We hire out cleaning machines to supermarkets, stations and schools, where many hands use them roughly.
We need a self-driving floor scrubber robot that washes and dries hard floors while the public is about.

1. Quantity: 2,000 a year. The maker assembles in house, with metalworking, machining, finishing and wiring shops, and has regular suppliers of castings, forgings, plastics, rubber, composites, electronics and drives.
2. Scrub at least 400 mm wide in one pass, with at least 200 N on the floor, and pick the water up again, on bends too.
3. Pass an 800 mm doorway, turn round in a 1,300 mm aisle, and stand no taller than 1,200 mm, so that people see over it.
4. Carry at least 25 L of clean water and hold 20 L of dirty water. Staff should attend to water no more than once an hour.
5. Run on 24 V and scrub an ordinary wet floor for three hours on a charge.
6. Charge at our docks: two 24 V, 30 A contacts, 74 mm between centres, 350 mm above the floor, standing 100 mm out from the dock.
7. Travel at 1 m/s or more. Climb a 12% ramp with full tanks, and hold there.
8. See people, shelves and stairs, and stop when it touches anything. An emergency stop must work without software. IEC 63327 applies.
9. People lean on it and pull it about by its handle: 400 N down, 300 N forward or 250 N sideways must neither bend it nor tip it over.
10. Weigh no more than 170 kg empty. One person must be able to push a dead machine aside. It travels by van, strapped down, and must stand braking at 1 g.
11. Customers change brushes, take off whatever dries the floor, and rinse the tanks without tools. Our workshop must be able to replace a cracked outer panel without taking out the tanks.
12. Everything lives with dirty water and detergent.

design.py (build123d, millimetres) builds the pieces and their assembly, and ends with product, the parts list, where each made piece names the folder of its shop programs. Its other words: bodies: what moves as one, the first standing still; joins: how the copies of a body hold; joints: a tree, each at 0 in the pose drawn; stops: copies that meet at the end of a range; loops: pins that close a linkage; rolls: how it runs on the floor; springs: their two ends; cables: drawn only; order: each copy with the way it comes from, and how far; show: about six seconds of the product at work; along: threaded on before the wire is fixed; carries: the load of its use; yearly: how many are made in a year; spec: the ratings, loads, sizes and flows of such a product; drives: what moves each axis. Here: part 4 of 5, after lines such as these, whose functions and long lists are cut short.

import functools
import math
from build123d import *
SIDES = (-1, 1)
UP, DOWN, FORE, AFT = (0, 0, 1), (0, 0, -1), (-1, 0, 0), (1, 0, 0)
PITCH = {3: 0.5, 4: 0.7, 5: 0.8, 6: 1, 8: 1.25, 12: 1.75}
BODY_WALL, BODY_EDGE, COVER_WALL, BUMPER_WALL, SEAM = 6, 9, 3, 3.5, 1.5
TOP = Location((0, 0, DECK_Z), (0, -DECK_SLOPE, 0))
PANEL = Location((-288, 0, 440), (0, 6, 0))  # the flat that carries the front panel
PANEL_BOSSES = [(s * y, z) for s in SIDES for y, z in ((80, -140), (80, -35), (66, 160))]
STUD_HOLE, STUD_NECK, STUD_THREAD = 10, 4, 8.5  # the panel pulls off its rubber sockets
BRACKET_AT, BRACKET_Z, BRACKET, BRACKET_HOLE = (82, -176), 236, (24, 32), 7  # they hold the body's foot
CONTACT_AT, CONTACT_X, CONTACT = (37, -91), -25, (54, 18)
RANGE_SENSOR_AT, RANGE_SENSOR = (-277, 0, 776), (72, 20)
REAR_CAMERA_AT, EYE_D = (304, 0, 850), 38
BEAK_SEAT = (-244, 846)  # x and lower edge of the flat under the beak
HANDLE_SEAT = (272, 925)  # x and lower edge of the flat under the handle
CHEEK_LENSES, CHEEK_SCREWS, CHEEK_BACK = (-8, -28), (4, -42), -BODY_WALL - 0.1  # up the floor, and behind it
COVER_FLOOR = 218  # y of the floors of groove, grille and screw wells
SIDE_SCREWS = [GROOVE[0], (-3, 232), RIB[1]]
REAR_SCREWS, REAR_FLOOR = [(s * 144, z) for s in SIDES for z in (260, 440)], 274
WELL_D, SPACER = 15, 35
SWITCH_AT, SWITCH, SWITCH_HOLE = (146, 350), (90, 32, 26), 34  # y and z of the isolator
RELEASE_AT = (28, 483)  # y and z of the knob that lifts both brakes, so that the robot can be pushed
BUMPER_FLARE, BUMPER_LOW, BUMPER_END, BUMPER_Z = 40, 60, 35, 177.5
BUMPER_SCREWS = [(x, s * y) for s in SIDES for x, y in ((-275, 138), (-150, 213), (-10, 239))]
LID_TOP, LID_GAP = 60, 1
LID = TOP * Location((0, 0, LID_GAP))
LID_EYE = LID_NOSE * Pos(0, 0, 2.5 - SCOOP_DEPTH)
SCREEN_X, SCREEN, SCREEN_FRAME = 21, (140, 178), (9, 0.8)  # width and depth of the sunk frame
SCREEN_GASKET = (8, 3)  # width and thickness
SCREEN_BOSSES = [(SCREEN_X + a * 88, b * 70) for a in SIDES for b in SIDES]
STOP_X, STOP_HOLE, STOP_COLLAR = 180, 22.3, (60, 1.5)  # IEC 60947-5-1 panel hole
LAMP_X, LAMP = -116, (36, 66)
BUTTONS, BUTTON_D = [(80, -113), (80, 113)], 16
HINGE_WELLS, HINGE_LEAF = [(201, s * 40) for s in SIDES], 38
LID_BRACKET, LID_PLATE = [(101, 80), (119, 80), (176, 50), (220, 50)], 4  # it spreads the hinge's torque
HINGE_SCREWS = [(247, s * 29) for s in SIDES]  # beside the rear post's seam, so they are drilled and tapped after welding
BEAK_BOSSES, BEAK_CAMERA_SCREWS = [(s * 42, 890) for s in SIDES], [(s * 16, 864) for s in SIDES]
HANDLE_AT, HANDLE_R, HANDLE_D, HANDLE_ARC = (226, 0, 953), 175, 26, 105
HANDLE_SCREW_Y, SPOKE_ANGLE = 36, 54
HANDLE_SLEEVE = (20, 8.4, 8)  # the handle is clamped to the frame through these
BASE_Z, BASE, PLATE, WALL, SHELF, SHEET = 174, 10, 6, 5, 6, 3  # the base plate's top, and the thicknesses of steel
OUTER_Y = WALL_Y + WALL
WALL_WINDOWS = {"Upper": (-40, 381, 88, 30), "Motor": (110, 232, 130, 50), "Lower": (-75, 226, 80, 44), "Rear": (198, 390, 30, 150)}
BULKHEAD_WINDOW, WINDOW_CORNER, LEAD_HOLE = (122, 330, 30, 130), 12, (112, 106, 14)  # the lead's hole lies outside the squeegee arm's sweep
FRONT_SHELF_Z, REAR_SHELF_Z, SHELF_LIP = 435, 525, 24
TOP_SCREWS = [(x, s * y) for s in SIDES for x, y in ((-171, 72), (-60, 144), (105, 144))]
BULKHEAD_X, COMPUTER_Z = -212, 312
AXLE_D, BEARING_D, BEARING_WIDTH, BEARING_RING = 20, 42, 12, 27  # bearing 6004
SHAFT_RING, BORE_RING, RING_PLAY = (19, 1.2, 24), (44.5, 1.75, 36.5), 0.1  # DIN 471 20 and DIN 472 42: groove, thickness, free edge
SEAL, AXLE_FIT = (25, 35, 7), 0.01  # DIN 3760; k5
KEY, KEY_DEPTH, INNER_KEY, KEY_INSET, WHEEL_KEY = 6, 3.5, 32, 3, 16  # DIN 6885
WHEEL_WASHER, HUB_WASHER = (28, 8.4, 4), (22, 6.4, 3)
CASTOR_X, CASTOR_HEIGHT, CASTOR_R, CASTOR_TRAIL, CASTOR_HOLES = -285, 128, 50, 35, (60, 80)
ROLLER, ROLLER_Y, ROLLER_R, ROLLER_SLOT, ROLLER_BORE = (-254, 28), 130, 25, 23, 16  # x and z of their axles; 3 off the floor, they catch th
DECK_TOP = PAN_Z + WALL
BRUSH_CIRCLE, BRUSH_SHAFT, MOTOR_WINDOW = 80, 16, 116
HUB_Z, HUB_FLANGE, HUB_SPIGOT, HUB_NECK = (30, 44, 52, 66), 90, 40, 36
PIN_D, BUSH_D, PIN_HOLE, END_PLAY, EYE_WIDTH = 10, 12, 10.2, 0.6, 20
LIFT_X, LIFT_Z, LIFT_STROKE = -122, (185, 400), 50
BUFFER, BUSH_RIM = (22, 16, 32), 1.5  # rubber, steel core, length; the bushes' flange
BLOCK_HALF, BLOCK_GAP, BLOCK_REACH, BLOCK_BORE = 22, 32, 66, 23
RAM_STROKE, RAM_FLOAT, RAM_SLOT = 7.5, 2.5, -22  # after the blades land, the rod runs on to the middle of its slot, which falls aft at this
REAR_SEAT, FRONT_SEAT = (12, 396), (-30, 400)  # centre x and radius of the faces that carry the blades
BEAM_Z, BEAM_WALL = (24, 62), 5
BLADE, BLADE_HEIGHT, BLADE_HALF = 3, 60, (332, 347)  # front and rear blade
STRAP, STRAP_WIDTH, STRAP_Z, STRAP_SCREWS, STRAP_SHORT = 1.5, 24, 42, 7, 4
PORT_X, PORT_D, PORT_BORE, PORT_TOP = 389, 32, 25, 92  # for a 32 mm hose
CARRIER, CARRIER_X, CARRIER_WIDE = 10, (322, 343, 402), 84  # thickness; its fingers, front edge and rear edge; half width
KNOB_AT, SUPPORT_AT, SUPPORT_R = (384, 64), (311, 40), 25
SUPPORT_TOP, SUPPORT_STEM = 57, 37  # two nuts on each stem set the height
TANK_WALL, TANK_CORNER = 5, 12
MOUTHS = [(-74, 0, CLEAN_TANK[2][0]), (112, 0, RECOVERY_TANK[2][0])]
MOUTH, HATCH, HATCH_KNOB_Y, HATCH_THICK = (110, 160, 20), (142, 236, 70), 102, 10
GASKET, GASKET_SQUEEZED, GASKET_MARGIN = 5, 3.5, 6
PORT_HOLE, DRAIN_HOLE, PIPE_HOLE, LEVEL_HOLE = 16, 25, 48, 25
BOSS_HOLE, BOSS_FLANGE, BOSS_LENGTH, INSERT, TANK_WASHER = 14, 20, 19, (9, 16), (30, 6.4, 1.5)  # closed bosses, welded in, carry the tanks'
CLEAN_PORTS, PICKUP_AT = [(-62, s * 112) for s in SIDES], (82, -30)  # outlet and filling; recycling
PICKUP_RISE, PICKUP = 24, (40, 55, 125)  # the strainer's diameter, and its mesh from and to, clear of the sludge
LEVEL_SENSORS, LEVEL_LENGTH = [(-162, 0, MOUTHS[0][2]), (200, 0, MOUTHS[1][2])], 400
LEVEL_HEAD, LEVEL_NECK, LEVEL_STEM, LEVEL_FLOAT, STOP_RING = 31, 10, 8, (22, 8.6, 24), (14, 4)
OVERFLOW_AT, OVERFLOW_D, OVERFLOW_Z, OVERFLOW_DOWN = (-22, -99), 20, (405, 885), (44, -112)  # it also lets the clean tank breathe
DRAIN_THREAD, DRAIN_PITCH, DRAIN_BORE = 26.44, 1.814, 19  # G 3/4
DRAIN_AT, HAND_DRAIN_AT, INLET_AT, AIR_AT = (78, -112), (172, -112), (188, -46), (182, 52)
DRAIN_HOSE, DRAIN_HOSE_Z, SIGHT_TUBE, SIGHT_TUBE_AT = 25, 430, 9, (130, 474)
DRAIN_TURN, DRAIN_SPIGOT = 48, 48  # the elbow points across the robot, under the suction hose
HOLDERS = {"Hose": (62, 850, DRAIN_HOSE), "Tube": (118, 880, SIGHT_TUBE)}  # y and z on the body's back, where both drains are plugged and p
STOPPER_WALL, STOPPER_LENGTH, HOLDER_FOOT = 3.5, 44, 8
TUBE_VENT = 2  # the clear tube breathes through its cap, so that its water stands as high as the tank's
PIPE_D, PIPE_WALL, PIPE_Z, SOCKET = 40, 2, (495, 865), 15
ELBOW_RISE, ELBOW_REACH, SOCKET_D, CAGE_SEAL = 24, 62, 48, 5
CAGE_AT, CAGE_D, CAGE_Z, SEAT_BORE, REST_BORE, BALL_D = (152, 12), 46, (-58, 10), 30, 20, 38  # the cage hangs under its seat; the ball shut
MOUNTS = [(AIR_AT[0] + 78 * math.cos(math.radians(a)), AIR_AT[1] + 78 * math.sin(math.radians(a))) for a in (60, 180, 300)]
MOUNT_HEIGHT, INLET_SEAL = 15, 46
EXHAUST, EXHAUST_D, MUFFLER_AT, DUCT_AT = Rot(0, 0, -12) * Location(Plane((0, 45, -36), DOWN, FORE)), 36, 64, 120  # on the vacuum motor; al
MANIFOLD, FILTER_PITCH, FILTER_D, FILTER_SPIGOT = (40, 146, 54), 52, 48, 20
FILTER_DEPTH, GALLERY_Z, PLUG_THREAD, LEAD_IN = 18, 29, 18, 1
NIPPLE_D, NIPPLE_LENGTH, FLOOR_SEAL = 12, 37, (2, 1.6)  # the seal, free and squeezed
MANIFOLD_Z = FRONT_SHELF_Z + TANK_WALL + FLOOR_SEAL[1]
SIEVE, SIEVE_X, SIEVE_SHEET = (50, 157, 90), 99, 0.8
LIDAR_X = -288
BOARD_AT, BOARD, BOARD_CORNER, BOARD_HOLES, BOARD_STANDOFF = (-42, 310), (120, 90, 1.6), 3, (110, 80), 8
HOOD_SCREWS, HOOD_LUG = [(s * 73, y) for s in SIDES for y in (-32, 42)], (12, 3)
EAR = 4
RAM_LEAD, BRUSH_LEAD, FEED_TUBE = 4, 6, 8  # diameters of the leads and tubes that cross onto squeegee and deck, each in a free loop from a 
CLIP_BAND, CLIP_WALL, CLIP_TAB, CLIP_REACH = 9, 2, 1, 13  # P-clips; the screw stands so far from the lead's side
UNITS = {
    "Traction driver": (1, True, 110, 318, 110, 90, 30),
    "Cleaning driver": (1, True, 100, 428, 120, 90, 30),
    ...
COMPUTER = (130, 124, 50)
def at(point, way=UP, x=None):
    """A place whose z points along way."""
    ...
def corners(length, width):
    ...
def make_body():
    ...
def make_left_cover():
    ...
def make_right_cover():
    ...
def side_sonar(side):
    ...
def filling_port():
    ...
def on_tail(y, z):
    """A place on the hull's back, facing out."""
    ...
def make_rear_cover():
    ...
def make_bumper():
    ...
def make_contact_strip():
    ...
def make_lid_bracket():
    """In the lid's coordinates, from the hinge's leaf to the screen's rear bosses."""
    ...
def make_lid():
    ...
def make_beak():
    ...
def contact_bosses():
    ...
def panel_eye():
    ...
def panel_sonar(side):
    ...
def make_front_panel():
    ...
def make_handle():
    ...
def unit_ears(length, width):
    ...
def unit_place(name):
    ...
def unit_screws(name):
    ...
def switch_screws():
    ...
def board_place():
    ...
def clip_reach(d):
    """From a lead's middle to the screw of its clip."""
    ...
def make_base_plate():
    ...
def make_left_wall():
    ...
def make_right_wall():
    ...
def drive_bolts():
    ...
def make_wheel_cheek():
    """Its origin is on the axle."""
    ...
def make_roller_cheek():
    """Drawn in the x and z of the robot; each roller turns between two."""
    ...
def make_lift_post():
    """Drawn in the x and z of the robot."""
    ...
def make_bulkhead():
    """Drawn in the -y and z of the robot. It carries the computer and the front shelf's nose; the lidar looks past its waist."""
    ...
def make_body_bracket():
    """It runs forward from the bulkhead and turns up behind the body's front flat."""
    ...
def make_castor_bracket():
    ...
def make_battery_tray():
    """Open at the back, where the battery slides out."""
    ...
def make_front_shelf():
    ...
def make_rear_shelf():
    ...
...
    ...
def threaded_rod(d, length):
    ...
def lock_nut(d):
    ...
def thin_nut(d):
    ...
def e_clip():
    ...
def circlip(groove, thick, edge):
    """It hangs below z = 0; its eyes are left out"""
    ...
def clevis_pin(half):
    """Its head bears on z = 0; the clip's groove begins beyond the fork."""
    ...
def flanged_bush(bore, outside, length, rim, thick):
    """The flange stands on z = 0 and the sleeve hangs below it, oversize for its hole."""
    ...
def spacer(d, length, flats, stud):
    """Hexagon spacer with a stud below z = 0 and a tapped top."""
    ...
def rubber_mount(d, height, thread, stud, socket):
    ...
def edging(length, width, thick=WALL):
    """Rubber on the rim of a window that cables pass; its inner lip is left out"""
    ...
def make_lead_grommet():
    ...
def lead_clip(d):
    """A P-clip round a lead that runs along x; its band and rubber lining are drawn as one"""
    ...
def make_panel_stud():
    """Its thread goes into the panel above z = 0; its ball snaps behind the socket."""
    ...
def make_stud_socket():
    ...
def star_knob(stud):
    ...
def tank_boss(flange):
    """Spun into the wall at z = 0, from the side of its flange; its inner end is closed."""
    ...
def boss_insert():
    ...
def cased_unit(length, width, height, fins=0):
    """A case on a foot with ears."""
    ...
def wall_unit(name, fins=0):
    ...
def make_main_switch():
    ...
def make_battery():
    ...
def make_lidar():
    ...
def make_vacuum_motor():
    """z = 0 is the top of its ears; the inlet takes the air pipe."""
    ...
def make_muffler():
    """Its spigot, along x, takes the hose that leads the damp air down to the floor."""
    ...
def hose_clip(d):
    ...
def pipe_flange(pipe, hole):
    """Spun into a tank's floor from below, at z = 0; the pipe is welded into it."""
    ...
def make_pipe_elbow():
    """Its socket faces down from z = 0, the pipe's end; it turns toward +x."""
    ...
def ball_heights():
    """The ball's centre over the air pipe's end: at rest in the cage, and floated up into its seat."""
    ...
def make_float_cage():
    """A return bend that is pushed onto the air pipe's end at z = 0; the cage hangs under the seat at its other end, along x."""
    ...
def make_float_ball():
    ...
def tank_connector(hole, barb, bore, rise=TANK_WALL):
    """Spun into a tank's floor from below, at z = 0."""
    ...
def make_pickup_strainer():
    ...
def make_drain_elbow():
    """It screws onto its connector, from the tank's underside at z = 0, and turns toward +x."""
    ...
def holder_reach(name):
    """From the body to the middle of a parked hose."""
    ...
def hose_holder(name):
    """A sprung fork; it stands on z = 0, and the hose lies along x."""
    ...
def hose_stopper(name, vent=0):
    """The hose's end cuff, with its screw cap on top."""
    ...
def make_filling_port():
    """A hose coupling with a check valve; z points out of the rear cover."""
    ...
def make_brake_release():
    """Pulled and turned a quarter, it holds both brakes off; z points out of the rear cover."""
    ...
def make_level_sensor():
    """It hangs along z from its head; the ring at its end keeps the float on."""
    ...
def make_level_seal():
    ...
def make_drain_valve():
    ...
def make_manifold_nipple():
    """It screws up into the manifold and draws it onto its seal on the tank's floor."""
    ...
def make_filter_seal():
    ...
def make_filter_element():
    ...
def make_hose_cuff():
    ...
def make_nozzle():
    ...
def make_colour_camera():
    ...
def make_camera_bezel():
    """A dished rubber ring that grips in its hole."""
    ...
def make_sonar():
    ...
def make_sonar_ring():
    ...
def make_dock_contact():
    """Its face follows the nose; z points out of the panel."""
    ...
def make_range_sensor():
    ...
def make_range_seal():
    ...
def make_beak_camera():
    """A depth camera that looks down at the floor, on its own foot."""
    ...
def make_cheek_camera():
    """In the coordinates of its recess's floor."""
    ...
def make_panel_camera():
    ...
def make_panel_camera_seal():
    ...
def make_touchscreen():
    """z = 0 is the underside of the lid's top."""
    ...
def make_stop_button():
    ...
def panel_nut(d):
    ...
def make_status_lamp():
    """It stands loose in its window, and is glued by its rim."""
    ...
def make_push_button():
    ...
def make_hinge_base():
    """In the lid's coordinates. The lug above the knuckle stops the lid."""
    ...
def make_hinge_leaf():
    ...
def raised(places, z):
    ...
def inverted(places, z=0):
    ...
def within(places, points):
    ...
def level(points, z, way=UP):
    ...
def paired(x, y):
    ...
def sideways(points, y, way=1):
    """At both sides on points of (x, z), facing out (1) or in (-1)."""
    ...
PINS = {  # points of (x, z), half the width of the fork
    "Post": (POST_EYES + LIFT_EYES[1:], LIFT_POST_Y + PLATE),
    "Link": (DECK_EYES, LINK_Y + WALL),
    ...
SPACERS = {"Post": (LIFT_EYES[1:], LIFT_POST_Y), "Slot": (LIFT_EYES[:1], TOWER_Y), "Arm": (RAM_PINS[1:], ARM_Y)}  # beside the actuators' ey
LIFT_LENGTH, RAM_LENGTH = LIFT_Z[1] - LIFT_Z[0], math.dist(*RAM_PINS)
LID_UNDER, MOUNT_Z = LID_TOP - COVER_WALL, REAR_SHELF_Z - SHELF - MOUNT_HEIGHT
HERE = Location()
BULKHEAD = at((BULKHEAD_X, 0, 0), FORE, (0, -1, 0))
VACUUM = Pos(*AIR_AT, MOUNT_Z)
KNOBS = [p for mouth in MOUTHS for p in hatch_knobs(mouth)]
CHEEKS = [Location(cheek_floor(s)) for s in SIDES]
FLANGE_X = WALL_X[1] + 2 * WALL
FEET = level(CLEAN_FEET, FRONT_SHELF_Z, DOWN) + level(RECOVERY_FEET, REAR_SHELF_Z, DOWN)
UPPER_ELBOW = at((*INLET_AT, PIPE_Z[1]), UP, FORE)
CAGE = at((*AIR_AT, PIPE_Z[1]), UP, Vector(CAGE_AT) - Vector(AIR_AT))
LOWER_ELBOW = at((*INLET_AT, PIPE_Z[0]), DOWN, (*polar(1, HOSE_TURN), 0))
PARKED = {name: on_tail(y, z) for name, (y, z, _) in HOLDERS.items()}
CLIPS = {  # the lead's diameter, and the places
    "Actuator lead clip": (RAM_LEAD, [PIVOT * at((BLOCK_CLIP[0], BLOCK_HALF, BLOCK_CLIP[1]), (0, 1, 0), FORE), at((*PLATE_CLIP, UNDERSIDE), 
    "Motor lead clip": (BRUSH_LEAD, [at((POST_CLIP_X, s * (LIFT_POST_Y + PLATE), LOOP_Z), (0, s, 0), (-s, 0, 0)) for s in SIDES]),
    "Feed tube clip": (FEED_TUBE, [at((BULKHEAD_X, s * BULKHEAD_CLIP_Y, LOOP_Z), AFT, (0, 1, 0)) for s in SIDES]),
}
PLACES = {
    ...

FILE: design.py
    "Strap screw": strap_screws(FRONT_SEAT, -1, BLADE + STRAP) + strap_screws(REAR_SEAT, 1, BLADE + STRAP),
    "Squeegee knob": level(paired(*KNOB_AT), BEAM_Z[1] + CARRIER),
    "Hose cuff": [Pos(PORT_X, 0, PORT_TOP - 24)],
    # water and air
    "Tank boss": FEET,
    **dict.fromkeys(("Tank insert", "Tank washer"), raised(FEET, SHELF)),
    "Tank screw, thread lock": raised(FEET, SHELF + TANK_WASHER[2]),
    "Hatch boss": [Pos(*p) for p in KNOBS],
    "Hatch insert": [Pos(*p) * Pos(0, 0, GASKET_SQUEEZED) for p in KNOBS],
    "Hatch gasket": [Pos(*mouth) for mouth in MOUTHS],
    "Tank hatch": [Pos(*mouth) * Pos(0, 0, GASKET_SQUEEZED) for mouth in MOUTHS],
    "Hatch knob": [Pos(*p) * Pos(0, 0, GASKET_SQUEEZED + HATCH_THICK) for p in KNOBS],
    "Sieve": [Pos(SIEVE_X, *MOUTHS[1][1:])],
    "Tank connector": level(CLEAN_PORTS, FRONT_SHELF_Z),
    **dict.fromkeys(("Pickup connector", "Pickup strainer"), level([PICKUP_AT], REAR_SHELF_Z)),
    **dict.fromkeys(("Level sensor", "Level seal"), [at(p, DOWN) for p in LEVEL_SENSORS]),
    "Level float": [at(p, DOWN) * Pos(0, 0, LEVEL_LENGTH - STOP_RING[1] - LEVEL_FLOAT[2]) for p in LEVEL_SENSORS],
    "Overflow flange": level([OVERFLOW_AT], FRONT_SHELF_Z),
    "Overflow pipe": level([OVERFLOW_AT], OVERFLOW_Z[0]),
    "Drain connector": level([DRAIN_AT, HAND_DRAIN_AT], REAR_SHELF_Z),
    "Drain elbow": [Location((*HAND_DRAIN_AT, REAR_SHELF_Z), (0, 0, DRAIN_TURN))],
    "Drain valve": [at((*DRAIN_AT, REAR_SHELF_Z), UP, FORE)],
    "Pipe flange": level([INLET_AT, AIR_AT], REAR_SHELF_Z),
    "Standpipe": level([INLET_AT, AIR_AT], PIPE_Z[0]),
    "Pipe elbow": [UPPER_ELBOW, LOWER_ELBOW],
    "Elbow clip": [UPPER_ELBOW * Pos(0, 0, 2 - SOCKET), LOWER_ELBOW * Location((0, 0, 2 - SOCKET), (0, 0, 180))],
    "Float cage": [CAGE],
    "Cage seal": raised([CAGE], -2 * CAGE_SEAL),
    "Float ball": level([CAGE_AT], PIPE_Z[1] + ball_heights()[0]),
    **{f"{name} holder": [place] for name, place in PARKED.items()},
    **{f"{name} stopper": [place * at((0, 0, holder_reach(name)), AFT)] for name, place in PARKED.items()},
    "Holder screw": raised(PARKED.values(), 4),
    "Vacuum mount": level(MOUNTS, REAR_SHELF_Z - SHELF, DOWN),
    "Vacuum motor": [VACUUM],
    "Inlet seal": level([AIR_AT], PIPE_Z[0]),
    "Vacuum screw, thread lock": level(MOUNTS, MOUNT_Z - 4, DOWN),
    "Muffler": raised([VACUUM * EXHAUST], MUFFLER_AT),
    "Muffler clip": raised([VACUUM * EXHAUST], MUFFLER_AT + 3),
    "Filter manifold": level(MOUTHS[:1], MANIFOLD_Z),
    "Floor seal": level(MOUTHS[:1], FRONT_SHELF_Z + TANK_WALL),
    "Manifold plug": sideways([(MOUTHS[0][0], MANIFOLD_Z + GALLERY_Z)], MANIFOLD[1] / 2),
    "Manifold nipple": level(MOUTHS[:1], FRONT_SHELF_Z - SHELF),

    **dict.fromkeys(("Filter element", "Filter seal"), level([(MOUTHS[0][0], k * FILTER_PITCH) for k in (-1, 0, 1)], MANIFOLD_Z + MANIFOLD[2])),
    "Filling port": [filling_port()],
    "Brake release": [on_tail(*RELEASE_AT)],
    "Port nut": inverted([filling_port()], -COVER_WALL - 0.8) + inverted([on_tail(*RELEASE_AT)], -COVER_WALL - 0.28),
    # electrics
    **{name: [unit_place(name)] for name in UNITS},
    "Unit screw, thread lock": [p for name in UNITS for p in unit_screws(name)] + raised(switch_screws(), EAR),
    "Main switch": [at((FLANGE_X, *SWITCH_AT), AFT, UP)],
    "Computer": [BULKHEAD * Location((0, COMPUTER_Z, WALL), (0, 0, 90))],
    "Computer screw, thread lock": within([BULKHEAD], [(x, COMPUTER_Z + z, WALL + EAR) for z, x in unit_ears(*COMPUTER[:2])]),
    "Lidar": [Pos(LIDAR_X, 0, BASE_Z)],
    "Lidar screw": level(paired(LIDAR_X, 33), BASE_Z + EAR),
    "Control board": [board_place()],
    "Board spacer": within([board_place()], [(*p, -BOARD_STANDOFF) for p in corners(*BOARD_HOLES)]),
    "Board screw": within([board_place()], [(*p, BOARD[2]) for p in corners(*BOARD_HOLES)]),
    "Board hood": raised([board_place()], -BOARD_STANDOFF),
    "Hood screw, nylon patch": within([board_place()], [(*p, HOOD_LUG[1] - BOARD_STANDOFF) for p in HOOD_SCREWS]),
    **{name: places for name, (_, places) in CLIPS.items()},
    "Clip screw, thread lock": [place * Pos(0, clip_reach(d), CLIP_TAB) for d, places in CLIPS.values() for place in places],
    # covers, and what sits in them
    "Bumper screw": level(BUMPER_SCREWS, BUMPER_Z),
    "Cover spacer": sideways(SIDE_SCREWS, OUTER_Y) + [at((FLANGE_X, *p), AFT) for p in REAR_SCREWS],
    "Side cover screw": sideways(SIDE_SCREWS, COVER_FLOOR),
    "Rear cover screw": [at((REAR_FLOOR, *p), AFT) for p in REAR_SCREWS],
    "Body screw, thread lock": within([TOP], TOP_SCREWS) + [PANEL * at((0, s * BRACKET_AT[0], BRACKET_AT[1]), FORE) for s in SIDES],
    "Handle": [Pos(*HANDLE_AT)],
    "Handle sleeve": [at((*p, HANDLE_AT[2]), AFT) for p in paired(HANDLE_SEAT[0] - HANDLE_SLEEVE[2], HANDLE_SCREW_Y)],
    "Handle screw, thread lock": [at((*p, HANDLE_AT[2]), FORE) for p in paired(HANDLE_SEAT[0] - HANDLE_SLEEVE[2] - SHELF, HANDLE_SCREW_Y)],
    **dict.fromkeys(("Panel stud", "Stud socket"), [PANEL * at((0, *p), FORE) for p in PANEL_BOSSES]),
    **dict.fromkeys(("Panel camera", "Panel camera seal"), [PANEL * panel_eye()]),
    **dict.fromkeys(("Sonar", "Sonar ring"), [PANEL * panel_sonar(s) for s in SIDES] + [side_sonar(s) for s in SIDES]),
    "Dock contact": [PANEL * at((CONTACT_X, s * CONTACT_AT[0], CONTACT_AT[1]), FORE, (0, s, 0)) for s in SIDES],
    "Contact screw": [PANEL * at(p, AFT) * Pos(0, 0, 3) for p in contact_bosses()],
    **dict.fromkeys(("Range sensor", "Range seal"), [at(RANGE_SENSOR_AT, FORE, (0, 1, 0))]),
    **dict.fromkeys(("Colour camera", "Camera bezel"), [at(REAR_CAMERA_AT, AFT), LID * LID_EYE]),
    "Beak screw": [at((BEAK_SEAT[0] + BODY_WALL, *p), AFT) for p in BEAK_BOSSES],
    "Beak camera screw": [at((BEAK_SEAT[0] + BODY_WALL, *p), AFT) for p in BEAK_CAMERA_SCREWS],
    "Cheek camera": CHEEKS,
    "Cheek camera screw": within(CHEEKS, [(x, 0) for x in CHEEK_SCREWS]),
    # lid
    "Hinge screw, thread lock": within([LID], [(*p, 3 - LID_GAP) for p in HINGE_SCREWS]),
    "Leaf screw": within([LID], [(*p, HINGE_LEAF + LID_PLATE + COVER_WALL) for p in HINGE_WELLS]),
    "Screen gasket": within([LID], [(SCREEN_X, 0, LID_UNDER - SCREEN_GASKET[1])]),
    "Touchscreen": within([LID], [(SCREEN_X, 0, LID_UNDER)]),
    "Screen screw": inverted(within([LID], SCREEN_BOSSES[:2]), HINGE_LEAF + LID_PLATE),
    "Bracket screw": inverted(within([LID], SCREEN_BOSSES[2:]), HINGE_LEAF),
    "Stop button": within([LID], [(STOP_X, 0, LID_TOP)]),
    "Stop collar": within([LID], [(STOP_X, 0, LID_TOP)]),
    "Stop nut": inverted(within([LID], [(STOP_X, 0)]), LID_UNDER),
    "Status lamp": within([LID], [(LAMP_X, 0, LID_TOP)]),
    "Push button": within([LID], [(*p, LID_TOP) for p in BUTTONS]),
    "Button nut": inverted(within([LID], BUTTONS), LID_UNDER),
}


def eye_spacer(name):
    return tube(16, PIN_HOLE, SPACERS[name][1] - EYE_WIDTH / 2 - END_PLAY)


def placed(name, part):
    return [place * part for place in PLACES[name]]


if __name__ == "__main__":
    assembly = Compound(children=[
        make_base_plate(),  # Base plate-1
        make_left_wall(),  # Left wall-1
        make_right_wall(),  # Right wall-1
        *placed("Wheel cheek", make_wheel_cheek()),  # Wheel cheek
        *placed("Lift post", make_lift_post()),  # Lift post
        *placed("Bulkhead", make_bulkhead()),  # Bulkhead
        *placed("Body bracket", make_body_bracket()),  # Body bracket
        *placed("Battery tray", make_battery_tray()),  # Battery tray
        *placed("Castor bracket", make_castor_bracket()),  # Castor bracket
        *placed("Pivot post", make_pivot_post()),  # Pivot post
        make_front_shelf(),  # Front shelf-1
        make_rear_shelf(),  # Rear shelf-1
        *placed("Front post", make_front_post()),  # Front post
        *placed("Rear post", make_rear_post()),  # Rear post
        *placed("Front foot", make_front_foot()),  # Front foot
        *placed("Rear foot", make_rear_foot()),  # Rear foot
        *placed("Foot screw, thread lock", screw("Foot screw, thread lock")),  # Foot screw, thread lock
        TOP * make_top_frame(),  # Top frame-1
        *placed("Shelf screw, thread lock", screw("Shelf screw, thread lock")),  # Shelf screw, thread lock
        *placed("Upper edging", edging(*WALL_WINDOWS["Upper"][2:])),  # Upper edging
        *placed("Motor edging", edging(*WALL_WINDOWS["Motor"][2:])),  # Motor edging
        *placed("Lower edging", edging(*WALL_WINDOWS["Lower"][2:])),  # Lower edging
        *placed("Rear edging", edging(*WALL_WINDOWS["Rear"][2:])),  # Rear edging
        *placed("Bulkhead edging", edging(*BULKHEAD_WINDOW[2:])),  # Bulkhead edging
        *placed("Lead grommet", make_lead_grommet()),  # Lead grommet
        *placed("Battery", make_battery()),  # Battery
        *placed("Battery bar", make_battery_bar()),  # Battery bar
        *placed("Battery rod", threaded_rod(6, 230)),  # Battery rod
        *placed("Battery nut", lock_nut(6)),  # Battery nut
        *placed("Drive motor", make_drive_motor()),  # Drive motor
        *placed("Drive sleeve", make_drive_sleeve()),  # Drive sleeve
        *placed("Bearing housing", make_bearing_housing()),  # Bearing housing
        *placed("Axle", make_axle()),  # Axle
        *placed("Drive wheel", make_drive_wheel()),  # Drive wheel
        *placed("Drive tyre", make_drive_tyre()),  # Drive tyre
        *placed("Bearing outer ring", tube(BEARING_D, BEARING_RING + 0.5, BEARING_WIDTH)),  # Bearing outer ring
        *placed("Bearing inner ring", tube(BEARING_RING, AXLE_D, BEARING_WIDTH)),  # Bearing inner ring
        *placed("Bearing spacer", make_bearing_spacer()),  # Bearing spacer
        *placed("Shaft seal", tube(SEAL[1], SEAL[0], SEAL[2])),  # Shaft seal
        *placed("Sleeve key", key(INNER_KEY, KEY, AXLE_D / 2, KEY_DEPTH)),  # Sleeve key
        *placed("Wheel key", key(WHEEL_KEY, KEY, AXLE_D / 2, KEY_DEPTH)),  # Wheel key
        *placed("Wheel washer", tube(*WHEEL_WASHER)),  # Wheel washer
        *placed("Wheel screw, thread lock", screw("Wheel screw, thread lock")),  # Wheel screw, thread lock
        *placed("Housing circlip", circlip(*BORE_RING)),  # Housing circlip
        *placed("Axle circlip", circlip(*SHAFT_RING)),  # Axle circlip
        *placed("Drive screw, thread lock", screw("Drive screw, thread lock")),  # Drive screw, thread lock
        *placed("Castor plate", make_castor_plate()),  # Castor plate
        *placed("Castor fork", make_castor_fork()),  # Castor fork
        *placed("Castor wheel", small_wheel(CASTOR_R, 32, 37.6, 10)),  # Castor wheel
        *placed("Castor screw", screw("Castor screw")),  # Castor screw
        *placed("Castor nut", lock_nut(8)),  # Castor nut
        *placed("Roller cheek", make_roller_cheek()),  # Roller cheek
        *placed("Front roller", small_wheel(ROLLER_R, 18, 21.6, ROLLER_BORE)),  # Front roller
        *placed("Roller sleeve", tube(ROLLER_BORE, 8.4, ROLLER_SLOT)),  # Roller sleeve
        *placed("Roller screw", screw("Roller screw")),  # Roller screw
        *placed("Roller nut", lock_nut(8)),  # Roller nut
        make_deck_plate(),  # Deck plate-1
        *placed("Deck tower", make_deck_tower()),  # Deck tower
        *placed("Lift link", make_lift_link()),  # Lift link
        *placed("Link bush", flanged_bush(PIN_D, BUSH_D, 6, 18, 1)),  # Link bush
        *placed("Post pin", clevis_pin(PINS["Post"][1])),  # Post pin
        *placed("Post clip", e_clip()),  # Post clip
        *placed("Link pin", clevis_pin(PINS["Link"][1])),  # Link pin
        *placed("Link clip", e_clip()),  # Link clip
        *placed("Slot pin", clevis_pin(PINS["Slot"][1])),  # Slot pin
        *placed("Slot clip", e_clip()),  # Slot clip
        *placed("Arm pin", clevis_pin(PINS["Arm"][1])),  # Arm pin
        *placed("Arm clip", e_clip()),  # Arm clip
        *placed("Block pin", clevis_pin(PINS["Block"][1])),  # Block pin
        *placed("Block clip", e_clip()),  # Block clip
        *placed("Post spacer", eye_spacer("Post")),  # Post spacer
        *placed("Slot spacer", eye_spacer("Slot")),  # Slot spacer
        *placed("Arm spacer", eye_spacer("Arm")),  # Arm spacer
        *placed("Lift actuator", actuator_case(145, EYE_WIDTH, True)),  # Lift actuator
        *placed("Lift actuator rod", actuator_rod(40 + LIFT_STROKE, LIFT_LENGTH, EYE_WIDTH)),  # Lift actuator rod
        *placed("Deck spring", make_deck_spring()),  # Deck spring
        *placed("Spring seat", make_spring_seat()),  # Spring seat
        *placed("Lower seat screw, thread lock", screw("Lower seat screw, thread lock")),  # Lower seat screw, thread lock
        *placed("Upper seat screw, thread lock", screw("Upper seat screw, thread lock")),  # Upper seat screw, thread lock
        make_splash_skirt(),  # Splash skirt-1
        *placed("Skirt screw, thread lock", screw("Skirt screw, thread lock")),  # Skirt screw, thread lock
        *placed("Nozzle", make_nozzle()),  # Nozzle
        *placed("Brush motor", make_brush_motor()),  # Brush motor
        *placed("Brush shaft", make_brush_shaft()),  # Brush shaft
        *placed("Brush hub", make_brush_hub()),  # Brush hub
        *placed("Disc brush", make_disc_brush()),  # Disc brush
        *placed("Brush motor screw, thread lock", screw("Brush motor screw, thread lock")),  # Brush motor screw, thread lock
        *placed("Hub key", key(24, 5, BRUSH_SHAFT / 2, 3)),  # Hub key
        *placed("Hub washer", tube(*HUB_WASHER)),  # Hub washer
        *placed("Hub screw, thread lock", screw("Hub screw, thread lock")),  # Hub screw, thread lock
        *placed("Swing block", make_swing_block()),  # Swing block
        *placed("Swing bush", flanged_bush(20, BLOCK_BORE, 15, 30, BUSH_RIM)),  # Swing bush
        *placed("Pivot washer", tube(24, 8.4, 2)),  # Pivot washer
        *placed("Pivot screw, thread lock", screw("Pivot screw, thread lock")),  # Pivot screw, thread lock
        *placed("Swing buffer", tube(*BUFFER)),  # Swing buffer
        *placed("Buffer core", tube(BUFFER[1], 8.4, BUFFER[2])),  # Buffer core
        *placed("Buffer screw, thread lock", screw("Buffer screw, thread lock")),  # Buffer screw, thread lock
        make_squeegee_arm(),  # Squeegee arm-1
        *placed("Arm bush", flanged_bush(PIN_D, BUSH_D, 4, 18, 1)),  # Arm bush
        *placed("Squeegee actuator", actuator_case(130, BLOCK_GAP - 2 * END_PLAY, False)),  # Squeegee actuator
        *placed("Squeegee actuator rod", actuator_rod(40 + RAM_STROKE, RAM_LENGTH, EYE_WIDTH)),  # Squeegee actuator rod
        make_roll_block(),  # Roll block-1
        *placed("Roll screw, thread lock", screw("Roll screw, thread lock")),  # Roll screw, thread lock
        *placed("Roll bush", flanged_bush(20, BLOCK_BORE, 15, 30, BUSH_RIM)),  # Roll bush
        *placed("Roll pin", make_roll_pin()),  # Roll pin
        *placed("Roll circlip", circlip(*SHAFT_RING)),  # Roll circlip
        make_squeegee_carrier(),  # Squeegee carrier-1
        *placed("Support fork", make_support_fork()),  # Support fork
        *placed("Setting nut", thin_nut(8)),  # Setting nut
        *placed("Support nut", lock_nut(8)),  # Support nut
        *placed("Support wheel", small_wheel(SUPPORT_R, 18, 21.6, 6)),  # Support wheel
        make_squeegee_beam(),  # Squeegee beam-1
        make_front_blade(),  # Front blade-1
        make_rear_blade(),  # Rear blade-1
        make_front_strap(),  # Front strap-1
        make_rear_strap(),  # Rear strap-1
        *placed("Strap screw", screw("Strap screw")),  # Strap screw
        *placed("Squeegee knob", star_knob(25)),  # Squeegee knob
        *placed("Hose cuff", make_hose_cuff()),  # Hose cuff
        make_clean_tank(),  # Clean tank-1
        make_recovery_tank(),  # Recovery tank-1
        *placed("Tank boss", tank_boss(SHELF)),  # Tank boss
        *placed("Tank insert", boss_insert()),  # Tank insert
        *placed("Tank washer", tube(*TANK_WASHER)),  # Tank washer
        *placed("Tank screw, thread lock", screw("Tank screw, thread lock")),  # Tank screw, thread lock
        *placed("Hatch boss", tank_boss(GASKET_SQUEEZED)),  # Hatch boss
        *placed("Hatch insert", boss_insert()),  # Hatch insert
        *placed("Hatch gasket", make_hatch_gasket()),  # Hatch gasket
        *placed("Tank hatch", make_tank_hatch()),  # Tank hatch
        *placed("Hatch knob", star_knob(20)),  # Hatch knob
        *placed("Sieve", make_sieve()),  # Sieve
        *placed("Tank connector", tank_connector(PORT_HOLE, 10, 7)),  # Tank connector
        *placed("Pickup connector", tank_connector(PORT_HOLE, 10, 7, PICKUP_RISE)),  # Pickup connector
        *placed("Pickup strainer", make_pickup_strainer()),  # Pickup strainer
        *placed("Level sensor", make_level_sensor()),  # Level sensor
        *placed("Level seal", make_level_seal()),  # Level seal
        *placed("Level float", tube(*LEVEL_FLOAT)),  # Level float
        *placed("Overflow flange", pipe_flange(OVERFLOW_D, DRAIN_HOLE)),  # Overflow flange
        *placed("Overflow pipe", make_overflow_pipe()),  # Overflow pipe
        *placed("Drain connector", tank_connector(DRAIN_HOLE, DRAIN_THREAD, DRAIN_BORE)),  # Drain connector
        *placed("Drain valve", make_drain_valve()),  # Drain valve
        *placed("Drain elbow", make_drain_elbow()),  # Drain elbow
        *placed("Pipe flange", pipe_flange(PIPE_D, PIPE_HOLE)),  # Pipe flange
        *placed("Standpipe", make_standpipe()),  # Standpipe
        *placed("Pipe elbow", make_pipe_elbow()),  # Pipe elbow
        *placed("Elbow clip", hose_clip(SOCKET_D)),  # Elbow clip
        *placed("Float cage", make_float_cage()),  # Float cage
        *placed("Cage seal", tube(INLET_SEAL, PIPE_D - 0.8, CAGE_SEAL)),  # Cage seal
        *placed("Float ball", make_float_ball()),  # Float ball
        *placed("Hose holder", hose_holder("Hose")),  # Hose holder
        *placed("Hose stopper", hose_stopper("Hose")),  # Hose stopper
        *placed("Tube holder", hose_holder("Tube")),  # Tube holder
        *placed("Tube stopper", hose_stopper("Tube", TUBE_VENT)),  # Tube stopper
        *placed("Holder screw", screw("Holder screw")),  # Holder screw
        *placed("Vacuum mount", rubber_mount(16, MOUNT_HEIGHT, 5, SHELF, 7)),  # Vacuum mount
        *placed("Vacuum motor", make_vacuum_motor()),  # Vacuum motor
        *placed("Inlet seal", tube(INLET_SEAL, PIPE_D - 1, SOCKET)),  # Inlet seal
        *placed("Vacuum screw, thread lock", screw("Vacuum screw, thread lock")),  # Vacuum screw, thread lock
        *placed("Muffler", make_muffler()),  # Muffler
        *placed("Muffler clip", hose_clip(EXHAUST_D + 4)),  # Muffler clip
        *placed("Filter manifold", make_filter_manifold()),  # Filter manifold
        *placed("Floor seal", tube(36, NIPPLE_D, FLOOR_SEAL[0])),  # Floor seal
        *placed("Manifold plug", set_screw(8, 16)),  # Manifold plug
        *placed("Manifold nipple", make_manifold_nipple()),  # Manifold nipple
        *placed("Filter element", make_filter_element()),  # Filter element
        *placed("Filter seal", make_filter_seal()),  # Filter seal
        *placed("Filling port", make_filling_port()),  # Filling port
        *placed("Brake release", make_brake_release()),  # Brake release
        *placed("Port nut", panel_nut(PORT_HOLE)),  # Port nut
        *placed("Main switch", make_main_switch()),  # Main switch
        *placed("Traction driver", wall_unit("Traction driver", 9)),  # Traction driver
        *placed("Cleaning driver", wall_unit("Cleaning driver", 9)),  # Cleaning driver
        *placed("Converter", wall_unit("Converter", 6)),  # Converter
        *placed("Charge module", wall_unit("Charge module", 6)),  # Charge module
        *placed("Contactor", wall_unit("Contactor")),  # Contactor
        *placed("Dosing pump", wall_unit("Dosing pump")),  # Dosing pump
        *placed("Recycling pump", wall_unit("Recycling pump")),  # Recycling pump
        *placed("Water valve", wall_unit("Water valve")),  # Water valve
        *placed("Filling valve", wall_unit("Filling valve")),  # Filling valve
        *placed("Strainer", wall_unit("Strainer")),  # Strainer
        *placed("Unit screw, thread lock", screw("Unit screw, thread lock")),  # Unit screw, thread lock
        *placed("Computer", cased_unit(*COMPUTER, 12)),  # Computer
        *placed("Computer screw, thread lock", screw("Computer screw, thread lock")),  # Computer screw, thread lock
        *placed("Lidar", make_lidar()),  # Lidar
        *placed("Lidar screw", screw("Lidar screw")),  # Lidar screw
        *placed("Control board", make_control_board()),  # Control board
        *placed("Board spacer", spacer(3, BOARD_STANDOFF, 5.5, WALL)),  # Board spacer
        *placed("Board screw", screw("Board screw")),  # Board screw
        *placed("Board hood", make_board_hood()),  # Board hood
        *placed("Hood screw, nylon patch", screw("Hood screw, nylon patch")),  # Hood screw, nylon patch
        *placed("Actuator lead clip", lead_clip(RAM_LEAD)),  # Actuator lead clip
        *placed("Motor lead clip", lead_clip(BRUSH_LEAD)),  # Motor lead clip
        *placed("Feed tube clip", lead_clip(FEED_TUBE)),  # Feed tube clip
        *placed("Clip screw, thread lock", screw("Clip screw, thread lock")),  # Clip screw, thread lock
        make_bumper(),  # Bumper-1
        make_contact_strip(),  # Contact strip-1
        *placed("Bumper screw", screw("Bumper screw")),  # Bumper screw
        *placed("Cover spacer", spacer(5, SPACER, 10, WALL)),  # Cover spacer
        make_left_cover(),  # Left cover-1
        make_right_cover(),  # Right cover-1
        make_rear_cover(),  # Rear cover-1
        *placed("Side cover screw", screw("Side cover screw")),  # Side cover screw
        *placed("Rear cover screw", screw("Rear cover screw")),  # Rear cover screw
        make_body(),  # Body-1
        *placed("Body screw, thread lock", screw("Body screw, thread lock")),  # Body screw, thread lock
        *placed("Handle sleeve", tube(*HANDLE_SLEEVE)),  # Handle sleeve
        *placed("Handle", make_handle()),  # Handle
        *placed("Handle screw, thread lock", screw("Handle screw, thread lock")),  # Handle screw, thread lock
        PANEL * make_front_panel(),  # Front panel-1
        *placed("Panel stud", make_panel_stud()),  # Panel stud
        *placed("Stud socket", make_stud_socket()),  # Stud socket
        *placed("Panel camera", make_panel_camera()),  # Panel camera
        *placed("Panel camera seal", make_panel_camera_seal()),  # Panel camera seal
        *placed("Sonar", make_sonar()),  # Sonar
        *placed("Sonar ring", make_sonar_ring()),  # Sonar ring
        *placed("Dock contact", make_dock_contact()),  # Dock contact
        *placed("Contact screw", screw("Contact screw")),  # Contact screw
        *placed("Range sensor", make_range_sensor()),  # Range sensor
        *placed("Range seal", make_range_seal()),  # Range seal
        *placed("Colour camera", make_colour_camera()),  # Colour camera
        *placed("Camera bezel", make_camera_bezel()),  # Camera bezel
        make_beak(),  # Beak-1
        make_beak_camera(),  # Beak camera-1
        *placed("Beak screw", screw("Beak screw")),  # Beak screw
        *placed("Beak camera screw", screw("Beak camera screw")),  # Beak camera screw
        *placed("Cheek camera", make_cheek_camera()),  # Cheek camera
        *placed("Cheek camera screw", screw("Cheek camera screw")),  # Cheek camera screw
        LID * make_lid(),  # Lid-1
        LID * make_lid_bracket(),  # Lid bracket-1
        LID * make_hinge_base(),  # Hinge base-1
        LID * make_hinge_leaf(),  # Hinge leaf-1
        *placed("Hinge screw, thread lock", screw("Hinge screw, thread lock")),  # Hinge screw, thread lock
        *placed("Leaf screw", screw("Leaf screw")),  # Leaf screw
        *placed("Screen gasket", make_screen_gasket()),  # Screen gasket
        *placed("Touchscreen", make_touchscreen()),  # Touchscreen
        *placed("Screen screw", screw("Screen screw")),  # Screen screw
        *placed("Bracket screw", screw("Bracket screw")),  # Bracket screw
        *placed("Stop button", make_stop_button()),  # Stop button
        *placed("Stop collar", tube(STOP_COLLAR[0], STOP_HOLE, STOP_COLLAR[1])),  # Stop collar
        *placed("Stop nut", panel_nut(22)),  # Stop nut
        *placed("Status lamp", make_status_lamp()),  # Status lamp
        *placed("Push button", make_push_button()),  # Push button
        *placed("Button nut", panel_nut(BUTTON_D)),  # Button nut
    ])


# ---------------------------------------------------------------- the product
GREY, CHARCOAL, BLACK, RED = "#969ea1", "#35393a", "#26272a", "#b5483f"
STEEL, STAINLESS, FRAME_PAINT = "mild steel S235", "stainless steel 304", "dark grey paint"
CHASSIS = ["Left wall", "Right wall", "Wheel cheek", "Roller cheek", "Lift post", "Bulkhead", "Castor bracket", "Battery tray", "Pivot post"]  # the stainless post, like the roll pin, is welded with 309L
CRADLE = ["Front shelf", "Rear shelf", "Front post", "Rear post", "Front foot", "Rear foot", "Top frame"]


def made(material, finish, *names):
    return {name: {"folder": name.lower().replace(" ", "_"), "material": material, "finish": finish} for name in names}


def bought(what, finish, material, grams=None, threads=None):
    return {"bought": what, "finish": finish, "material": material, **({"grams": grams} if grams else {}), **({"threads": threads} if threads else {})}


def sealed(name, seal, what, finish, material, grams, rubber=None):
    """A unit that is sold with the rubber ring which holds it in its hole."""
    return {name: bought(what, finish, material, grams), seal: bought(what, rubber or "black rubber", "rubber EPDM")}


def thread(male, d, start, way, length, pitch=None):
    return {"male": male, "d": d, "pitch": pitch or PITCH[d], "from": list(start), "to": [a + length * b for a, b in zip(start, way)]}


def copies(*names):
    return [f"{name}-{k + 1}" for name in names for k in range(len(PLACES.get(name, [HERE])))]


def share(k, *names, of=2):
    """The k-th part of each name's copies: of a pair, 0 is the left and 1 the right."""
    return [copy for name in names for group in [copies(name)] for copy in group[k * len(group) // of:(k + 1) * len(group) // of]]


def joined(how, holder, *held):
    return [[copy, holder, how] for names in held for copy in (copies(names) if isinstance(names, str) else names)]


def put(way, travel, *names):
    """One step for each name, or list of copies."""
    return [{"put": copies(name) if isinstance(name, str) else name, "from": list(way), "travel": travel} for name in names]


def fit(travel, *names, way=UP):
    """Each copy comes in along an axis of its own place; copies that come the same way go in together."""
    steps = []
    for name in names:
        ways = {}
        for copy in copies(name) if isinstance(name, str) else name:
            piece, number = copy.rsplit("-", 1)
            place = PLACES[piece][int(number) - 1]
            ways.setdefault(tuple(round(c, 4) + 0.0 for c in (place * Pos(*way)).position - place.position), []).append(copy)
        steps += [step for own, group in ways.items() for step in put(own, travel, group)]
    return steps


def lead(parts, *moves):
    """Their way in, told from their place outward."""
    return [{"put": parts, "path": [list(move) for move in moves]}]


def first(*names):
    return [{"put": list(names)}]


def group(name, steps, way, travel):
    return [{"group": name, "steps": steps}, *put(way, travel, [f"@{name}"])]


def pinned(name, *numbers, reach=0):
    pins, clips = ([f"{name} {part}-{n}" for n in numbers] for part in ("pin", "clip"))
    return fit(2 * PINS[name][1] + 6 + reach, pins) + fit(14, clips, way=FORE)


def drive_steps(k):
    own = lambda name: share(k, name)
    ring = lambda n: [f"Bearing {part} ring-{2 * k + n}" for part in ("outer", "inner")]
    out, inward = (0, SIDES[k], 0), (0, -SIDES[k], 0)
    cartridge = [*first(*own("Bearing housing")), *put(inward, 40, ring(2), own("Bearing spacer"), ring(1), own("Housing circlip")), *put(out, 90, own("Shaft seal"), own("Axle")), *put(inward, 50, own("Axle circlip")), *fit(12, own("Sleeve key"), own("Wheel key"), way=AFT)]
    return [*put(DOWN, 280, own("Drive motor") + own("Drive sleeve")), *group(f"bearing cartridge {k + 1}", cartridge, out, 60), *fit(50, own("Drive screw, thread lock"), own("Drive wheel") + own("Drive tyre"), own("Wheel washer"), own("Wheel screw, thread lock"))]


def bosses(k):
    """The bosses of the clean (0) or recovery tank (1), each with its insert."""
    return fit(22, *(list(pair) for name in BOSSES for pair in zip(share(k, f"{name} boss"), share(k, f"{name} insert"))))


def hinge(name, on, at, axis, moves=None, **more):
    return {"name": name, "type": "hinge", "on": on, "moves": moves or name, "at": list(at), "axis": list(axis), **more}


def floating(name, copy, travel):
    """A slide that the water moves."""
    piece, number = copy.rsplit("-", 1)
    return {"name": name, "type": "slide", "on": "frame", "moves": name, "at": list(PLACES[piece][int(number) - 1].position), "axis": list(UP), "range": [0, travel], "holds_by": "load"}


def across_at(point):
    return [point[0], 0, point[1]]


LEFT, RIGHT = (0, -1, 0), (0, 1, 0)
HANDS = list(enumerate(("left", "right")))
TANKS = list(enumerate(("clean", "recovery")))
BALL_TRAVEL = round(ball_heights()[1] - ball_heights()[0], 2)
TRACTION = "brushless motor 24 V 200 W 3000 rpm, geared 25:1 to 15 N m, hollow shaft 20, with encoder, spring-applied brake and release lever"
BRUSH_DRIVE = "DC motor 24 V 150 W, geared 11:1 to 270 rpm, sealed, with suppression and encoder"
LIFT_DRIVE = "linear actuator 24 V 750 N 12 mm/s, stroke 70, self-locking lead screw, end switches and potentiometer"
RAM_DRIVE = "linear actuator 24 V 400 N 3 mm/s, stroke 10, self-locking lead screw, end switches and potentiometer"
SWIVEL_CASTOR, FIXED_CASTOR, LID_HINGE = "swivel castor 100 x 32, 120 kg, plate 80 x 60", "fixed castor 50 x 18, stem M8", "torque hinge 12 N m"
WHEEL = "drive wheel 200 x 50, iron centre with keyed bore 20, non-marking urethane tread"
VACUUM_MOTOR, STOP_BUFFER = "two-stage bypass vacuum motor 24 V 280 W, with suppression", "stop buffer 22 x 32, rubber on a steel sleeve"
BOSSES = {name: f"closed spin-weld boss {BOSS_HOLE} with a moulded-in M6 insert, flange {BOSS_FLANGE} x {high:g}" for name, high in (("Tank", SHELF), ("Hatch", GASKET_SQUEEZED))}
SHUT_OFF, LEVEL_GAUGE = "ball shut-off: return bend with a hanging float cage, push-fit socket 40", "reed level sensor 400 mm with a magnet float, 5 V"
A2 = {"finish": "stainless steel", "material": STAINLESS}
DARK, RUBBER, WHITE = f"{BLACK} plastic", "black rubber", "white plastic"

PIECES = {
    **made(STEEL, FRAME_PAINT, "Base plate", *CHASSIS[:-1], "Body bracket", *CRADLE, "Deck plate", "Deck tower", "Lift link", "Squeegee arm", "Squeegee carrier"),
    **made(STEEL, "zinc steel", "Battery bar", "Bearing spacer", "Lid bracket"),
    **made("steel C45", "zinc steel", "Axle"),
    **made("aluminium 6061-T6", "aluminium", "Bearing housing", "Brush hub"),
    **made("aluminium 6063-T6", "aluminium", "Swing block", "Roll block"),
    **made("aluminium A356", f"{CHARCOAL} paint", "Handle"),
    **made("aluminium A356", f"{RED} paint", "Squeegee beam"),
    **made(STAINLESS, "stainless steel", "Pivot post", "Roll pin", "Front strap", "Rear strap", "Sieve", "Deck spring"),
    **made("acetal (POM)", WHITE, "Spring seat", "Filter manifold"),
    **made("HDPE", f"{GREY} plastic", "Body"),
    **made("HDPE", "#d9dcd6 plastic", "Clean tank", "Recovery tank"),
    **made("ABS", f"{GREY} plastic", "Front panel"),
    **made("ABS", f"{CHARCOAL} plastic", "Lid", "Beak"),
    **made("ABS", DARK, "Left cover", "Right cover", "Rear cover", "Bumper"),
    **made("ABS V0", DARK, "Board hood"),
    **made("PC", "clear", "Tank hatch"),
    **made("HDPE", WHITE, "Standpipe", "Overflow pipe"),
    **made("rubber NR", f"{RED} rubber", "Front blade", "Rear blade"),
    **made("rubber EPDM", RUBBER, "Splash skirt"),

    **made("foam", "black foam", "Hatch gasket", "Screen gasket"),
    **made("FR4", "green", "Control board"),
    **{name: {"bought": f"{kind} {d}x{length}" if kind == TAPPING else f"{kind} M{d}x{length}", **A2} for name, (kind, d, length) in SCREWS.items()},
    "Battery rod": {"bought": "ROD M6x230", **A2},
    "Battery nut": {"bought": "ISO7040 M6", **A2},
    **dict.fromkeys(("Castor nut", "Roller nut", "Support nut"), {"bought": "ISO7040 M8", **A2}),
    "Setting nut": {"bought": "ISO4035 M8", **A2},
    "Manifold plug": {"bought": "ISO4026 M8x16", **A2},  # on thread sealant
    "Bearing outer ring": {"bought": "BEARING 6004"},
    "Bearing inner ring": {"bought": "BEARING 6004"},
    **{f"{name} clip": {"bought": "DIN6799 8", **A2} for name in PINS},
    **{f"{name} pin": bought(f"grooved clevis pin 10 x {2 * half + END_PLAY + 4:g}", "stainless steel", STAINLESS) for name, (_, half) in PINS.items()},
    **{f"{name} spacer": bought("nylon spacer 16 x 10.2", WHITE, "PA6") for name in SPACERS},
    "Pivot washer": bought("large washer ISO 7093 M8", "stainless steel", STAINLESS),
    **{name: bought("shaft end washer {} x {} x {}".format(*sizes), "stainless steel", STAINLESS) for name, sizes in (("Wheel washer", WHEEL_WASHER), ("Hub washer", HUB_WASHER))},
    "Sleeve key": bought("parallel key DIN 6885 A 6x6x32", "steel", "steel C45"),
    "Wheel key": bought("parallel key DIN 6885 A 6x6x16", "steel", "steel C45"),
    "Hub key": bought("parallel key DIN 6885 A 5x5x24", "stainless steel", STAINLESS),
    "Housing circlip": {**bought("circlip DIN 472 42 x 1.75", "blackened steel", "spring steel"), "flexible": True},
    "Axle circlip": bought("circlip DIN 471 20 x 1.2", "blackened steel", "spring steel"),
    "Roll circlip": bought("circlip DIN 471 20 x 1.2, stainless", "stainless steel", "stainless spring steel 301"),
    "Shaft seal": bought("lip seal DIN 3760 25x35x7", RUBBER, "rubber NBR"),
    **{name: bought(f"flanged polymer bush 10x12x{length}", "grey plastic", "acetal (POM)") for name, length in (("Link bush", 6), ("Arm bush", 4))},
    **dict.fromkeys(("Swing bush", "Roll bush"), bought("flanged polymer bush 20x23x15", "grey plastic", "acetal (POM)")),
    "Swing buffer": bought(STOP_BUFFER, RUBBER, "rubber NR"),
    "Buffer core": bought(STOP_BUFFER, "zinc steel", STEEL),
    **{f"{name} edging": bought("rubber edge trim for 5 mm plate", RUBBER, "rubber EPDM") for name in (*WALL_WINDOWS, "Bulkhead")},
    "Lead grommet": bought("cable grommet for a 14 hole", RUBBER, "rubber EPDM"),
    **{name: bought(f"rubber-lined P-clip {d}, band {CLIP_BAND}, for an M4 screw", "stainless steel", STAINLESS) for name, (d, _) in CLIPS.items()},
    "Handle sleeve": bought("spacer sleeve 20 x 8.4 x 8", "stainless steel", STAINLESS),
    "Panel stud": bought("ball stud with a thread for plastics", "stainless steel", STAINLESS, threads=[thread(True, 4.2, (0, 0, 0), UP, STUD_THREAD, -1.4)]),
    "Stud socket": bought("rubber socket for a ball stud", RUBBER, "rubber EPDM"),
    "Vacuum mount": bought("rubber mount 16 x 15 M5", RUBBER, "rubber NR", threads=[thread(True, 5, (0, 0, 0), DOWN, SHELF), thread(False, 5, (0, 0, MOUNT_HEIGHT), DOWN, 7)]),
    "Cover spacer": bought("hexagon spacer M5x35", "zinc steel", STEEL, threads=[thread(True, 5, (0, 0, 0), DOWN, WALL), thread(False, 5, (0, 0, SPACER), DOWN, 12)]),
    "Board spacer": bought("hexagon spacer M3x8", "brass", "brass C360", threads=[thread(True, 3, (0, 0, 0), DOWN, WALL), thread(False, 3, (0, 0, BOARD_STANDOFF), DOWN, 7)]),
    **{name: bought(f"star knob DIN 6336 M6x{stud}, stainless stud", DARK, "PA6", 16, [thread(True, 6, (0, 0, 0), DOWN, stud)]) for name, stud in (("Squeegee knob", 25), ("Hatch knob", 20))},
    **{f"{name} boss": bought(what, WHITE, "HDPE") for name, what in BOSSES.items()},
    **{f"{name} insert": bought(what, "stainless steel", STAINLESS, threads=[thread(False, 6, (0, 0, 0), DOWN, INSERT[1] - 2)]) for name, what in BOSSES.items()},
    "Tank washer": bought("mudguard washer 6.4 x 30 x 1.5", "stainless steel", STAINLESS),
    "Drive motor": bought(TRACTION, "black paint", "aluminium A380", 4600, [thread(False, 8, (*p, -PLATE), DOWN, 20) for p in drive_bolts()]),
    "Drive sleeve": bought(TRACTION, "steel", "steel C45", 130),
    "Drive wheel": bought(WHEEL, "dark grey paint", "cast iron"),
    "Drive tyre": bought(WHEEL, "#5a5d5e rubber", "TPU"),
    "Castor plate": bought(SWIVEL_CASTOR, "zinc steel", STEEL),
    "Castor fork": bought(SWIVEL_CASTOR, "zinc steel", STEEL),
    "Castor wheel": bought(SWIVEL_CASTOR, "#5a5d5e rubber", "PA6"),
    "Front roller": bought("roller 50 x 18, plain bore 16, 80 kg", DARK, "PA6"),
    "Roller sleeve": bought("spacer sleeve 16 x 8.4 x 23", "stainless steel", STAINLESS),
    "Support fork": bought(FIXED_CASTOR, "zinc steel", STEEL, threads=[thread(True, 8, (0, 0, 0), UP, SUPPORT_STEM)]),
    "Support wheel": bought(FIXED_CASTOR, "#5a5d5e rubber", "PA6"),
    "Lift actuator": bought(LIFT_DRIVE, "aluminium", "aluminium 6063-T6", 950),
    "Lift actuator rod": bought(LIFT_DRIVE, "stainless steel", STAINLESS, 150),
    "Squeegee actuator": bought(RAM_DRIVE, "aluminium", "aluminium 6063-T6", 420),
    "Squeegee actuator rod": bought(RAM_DRIVE, "stainless steel", STAINLESS, 110),
    "Brush motor": bought(BRUSH_DRIVE, "black paint", "aluminium A380", 4200, [thread(False, 6, (*p, DECK_TOP), UP, 13) for p in brush_bolts()]),
    "Brush shaft": bought(BRUSH_DRIVE, "stainless steel", STAINLESS, 110, [thread(False, 6, (0, 0, HUB_Z[0] + 1), UP, 16)]),
    "Disc brush": bought("disc brush 9 inch, nylon tufts, snap coupling", "#cfd2cf plastic", "PP", 650),
    "Nozzle": bought("barb fitting M5 for 8 mm tube", "brass", "brass C360", threads=[thread(True, 5, (0, 0, 0), DOWN, WALL)]),
    "Hose cuff": bought(f"hose cuff {PORT_D}", RUBBER, "rubber EPDM"),
    "Tank connector": bought("spin-weld tank fitting 16, barb 10", WHITE, "HDPE"),
    "Pickup connector": bought("spin-weld tank fitting 16, barb 10, with an inner spigot", WHITE, "HDPE"),
    "Pickup strainer": bought("push-on suction strainer 40, 100 mesh", DARK, "PP", 30),
    "Drain connector": bought("spin-weld tank fitting 25, G 3/4", WHITE, "HDPE", threads=[thread(True, DRAIN_THREAD, (0, 0, -5), DOWN, 17, DRAIN_PITCH)]),
    "Filling port": bought("water coupling with check valve, barb 9", DARK, "acetal (POM)", threads=[thread(True, PORT_HOLE, (0, 0, 0), DOWN, 12, 1)]),
    "Brake release": bought("latching pull control for two Bowden cables, M16x1", "#d8b21e plastic", "PA6", 90, [thread(True, PORT_HOLE, (0, 0, 0), DOWN, 12, 1)]),
    "Overflow flange": bought("spin-weld pipe flange 25 for a 20 pipe", WHITE, "HDPE"),
    "Drain elbow": bought("hose elbow G 3/4 with a swivel nut and flat seal, barb 25", DARK, "PP", threads=[thread(False, DRAIN_THREAD, (0, 0, -5), DOWN, 18, DRAIN_PITCH)]),
    **{f"{name} holder": bought(f"pipe clip {d + 2 * STOPPER_WALL:g}", DARK, "PA6") for name, (*_, d) in HOLDERS.items()},
    "Hose stopper": bought(f"hose end {DRAIN_HOSE} with a screw cap", DARK, "PP"),
    "Tube stopper": bought(f"hose end {SIGHT_TUBE} with a screw cap and membrane vent, watertight to 0.5 bar", DARK, "PP"),
    **sealed("Level sensor", "Level seal", LEVEL_GAUGE, "stainless steel", STAINLESS, 120),
    "Level float": bought(LEVEL_GAUGE, DARK, "PP", 4),
    "Drain valve": bought("motorised ball valve G 3/4 with a swivel nut and flat seal, 24 V 5 W, two wires, closes without power", DARK, "PP", 350, [thread(False, DRAIN_THREAD, (0, 0, -5), DOWN, 18, DRAIN_PITCH)]),
    "Pipe flange": bought("spin-weld pipe flange 48 for a 40 pipe", WHITE, "HDPE"),
    "Pipe elbow": bought(f"push-fit pipe elbow 40, hose spigot {PORT_D}", "grey plastic", "PP"),
    "Elbow clip": bought("worm-drive hose clip 40-60", "stainless steel", STAINLESS),
    **sealed("Float cage", "Cage seal", SHUT_OFF, DARK, "PP", 90),
    "Float ball": bought(SHUT_OFF, WHITE, "PP", 10),
    **sealed("Vacuum motor", "Inlet seal", VACUUM_MOTOR, "zinc steel", STEEL, 2500),
    "Muffler": bought("foam-lined elbow muffler, socket 36, spigot 36", DARK, "PP", 90),
    "Muffler clip": bought("worm-drive hose clip 32-50", "stainless steel", STAINLESS),
    "Manifold nipple": bought("hose nipple M12, barb 10, with thread sealant", "stainless steel", STAINLESS, threads=[thread(True, NIPPLE_D, (0, 0, 0), UP, NIPPLE_LENGTH)]),
    "Floor seal": bought("flat seal 12 x 36 x 2", RUBBER, "rubber EPDM"),
    **sealed("Filter element", "Filter seal", "pleated filter element 48 x 330, push-in spigot with O-ring", WHITE, "PP", 260),
    "Dosing pump": bought("diaphragm pump 24 V 15 W, with suppression", DARK, "PP", 450),
    "Recycling pump": bought("diaphragm pump 24 V 24 W with a 1 bar bypass, with suppression", DARK, "PP", 450),
    **dict.fromkeys(("Water valve", "Filling valve"), bought("solenoid valve 24 V 6 W, normally closed", DARK, "PA6", 140)),
    "Strainer": bought("line strainer, 80 mesh", WHITE, "PP", 60),
    "Battery": bought("LiFePO4 battery 24 V 60 Ah, 100 A for 10 s, with protection board and thermistor", "#2d4f7c plastic", "ABS", 17000),
    "Main switch": bought("isolator with 63 A, 10 A and 5 A fuses and a minus bar, 48 V", DARK, "PA6", 240),
    "Charge module": bought("ideal-diode charging input 24 V 30 A with 40 A fuse", "aluminium", "aluminium A380", 140),
    "Contactor": bought("safety contactor 80 A, coil 24 V 5 W", DARK, "PA6", 320),
    "Converter": bought("DC converter 24 V to 12 V 10 A", "aluminium", "aluminium A380", 280),
    "Traction driver": bought("dual brushless motor driver 24 V 2 x 20 A, CAN, brake outputs", "aluminium", "aluminium A380", 600),
    "Cleaning driver": bought("five-channel DC motor driver 24 V, 2 x 25 A, 15 A and 2 x 5 A, CAN", "aluminium", "aluminium A380", 650),
    "Computer": bought("fanless navigation computer 12 V 35 W with inertial unit, Wi-Fi and 4G", "black paint", "aluminium 6063-T6", 1500),
    "Lidar": bought("2D lidar 12 V 3 W, Ethernet", DARK, "PC", 230),
    "Beak camera": bought("depth camera, USB 5 V 2 W", "#101214 plastic", "PC", 90, [thread(False, 4, (BEAK_SEAT[0], *p), FORE, 10) for p in BEAK_CAMERA_SCREWS]),
    "Cheek camera": bought("depth camera, USB 5 V 2 W, upright", "#101214 plastic", "PC", 60, [thread(False, 3, (x, 0, CHEEK_BACK), DOWN, 7) for x in CHEEK_SCREWS]),
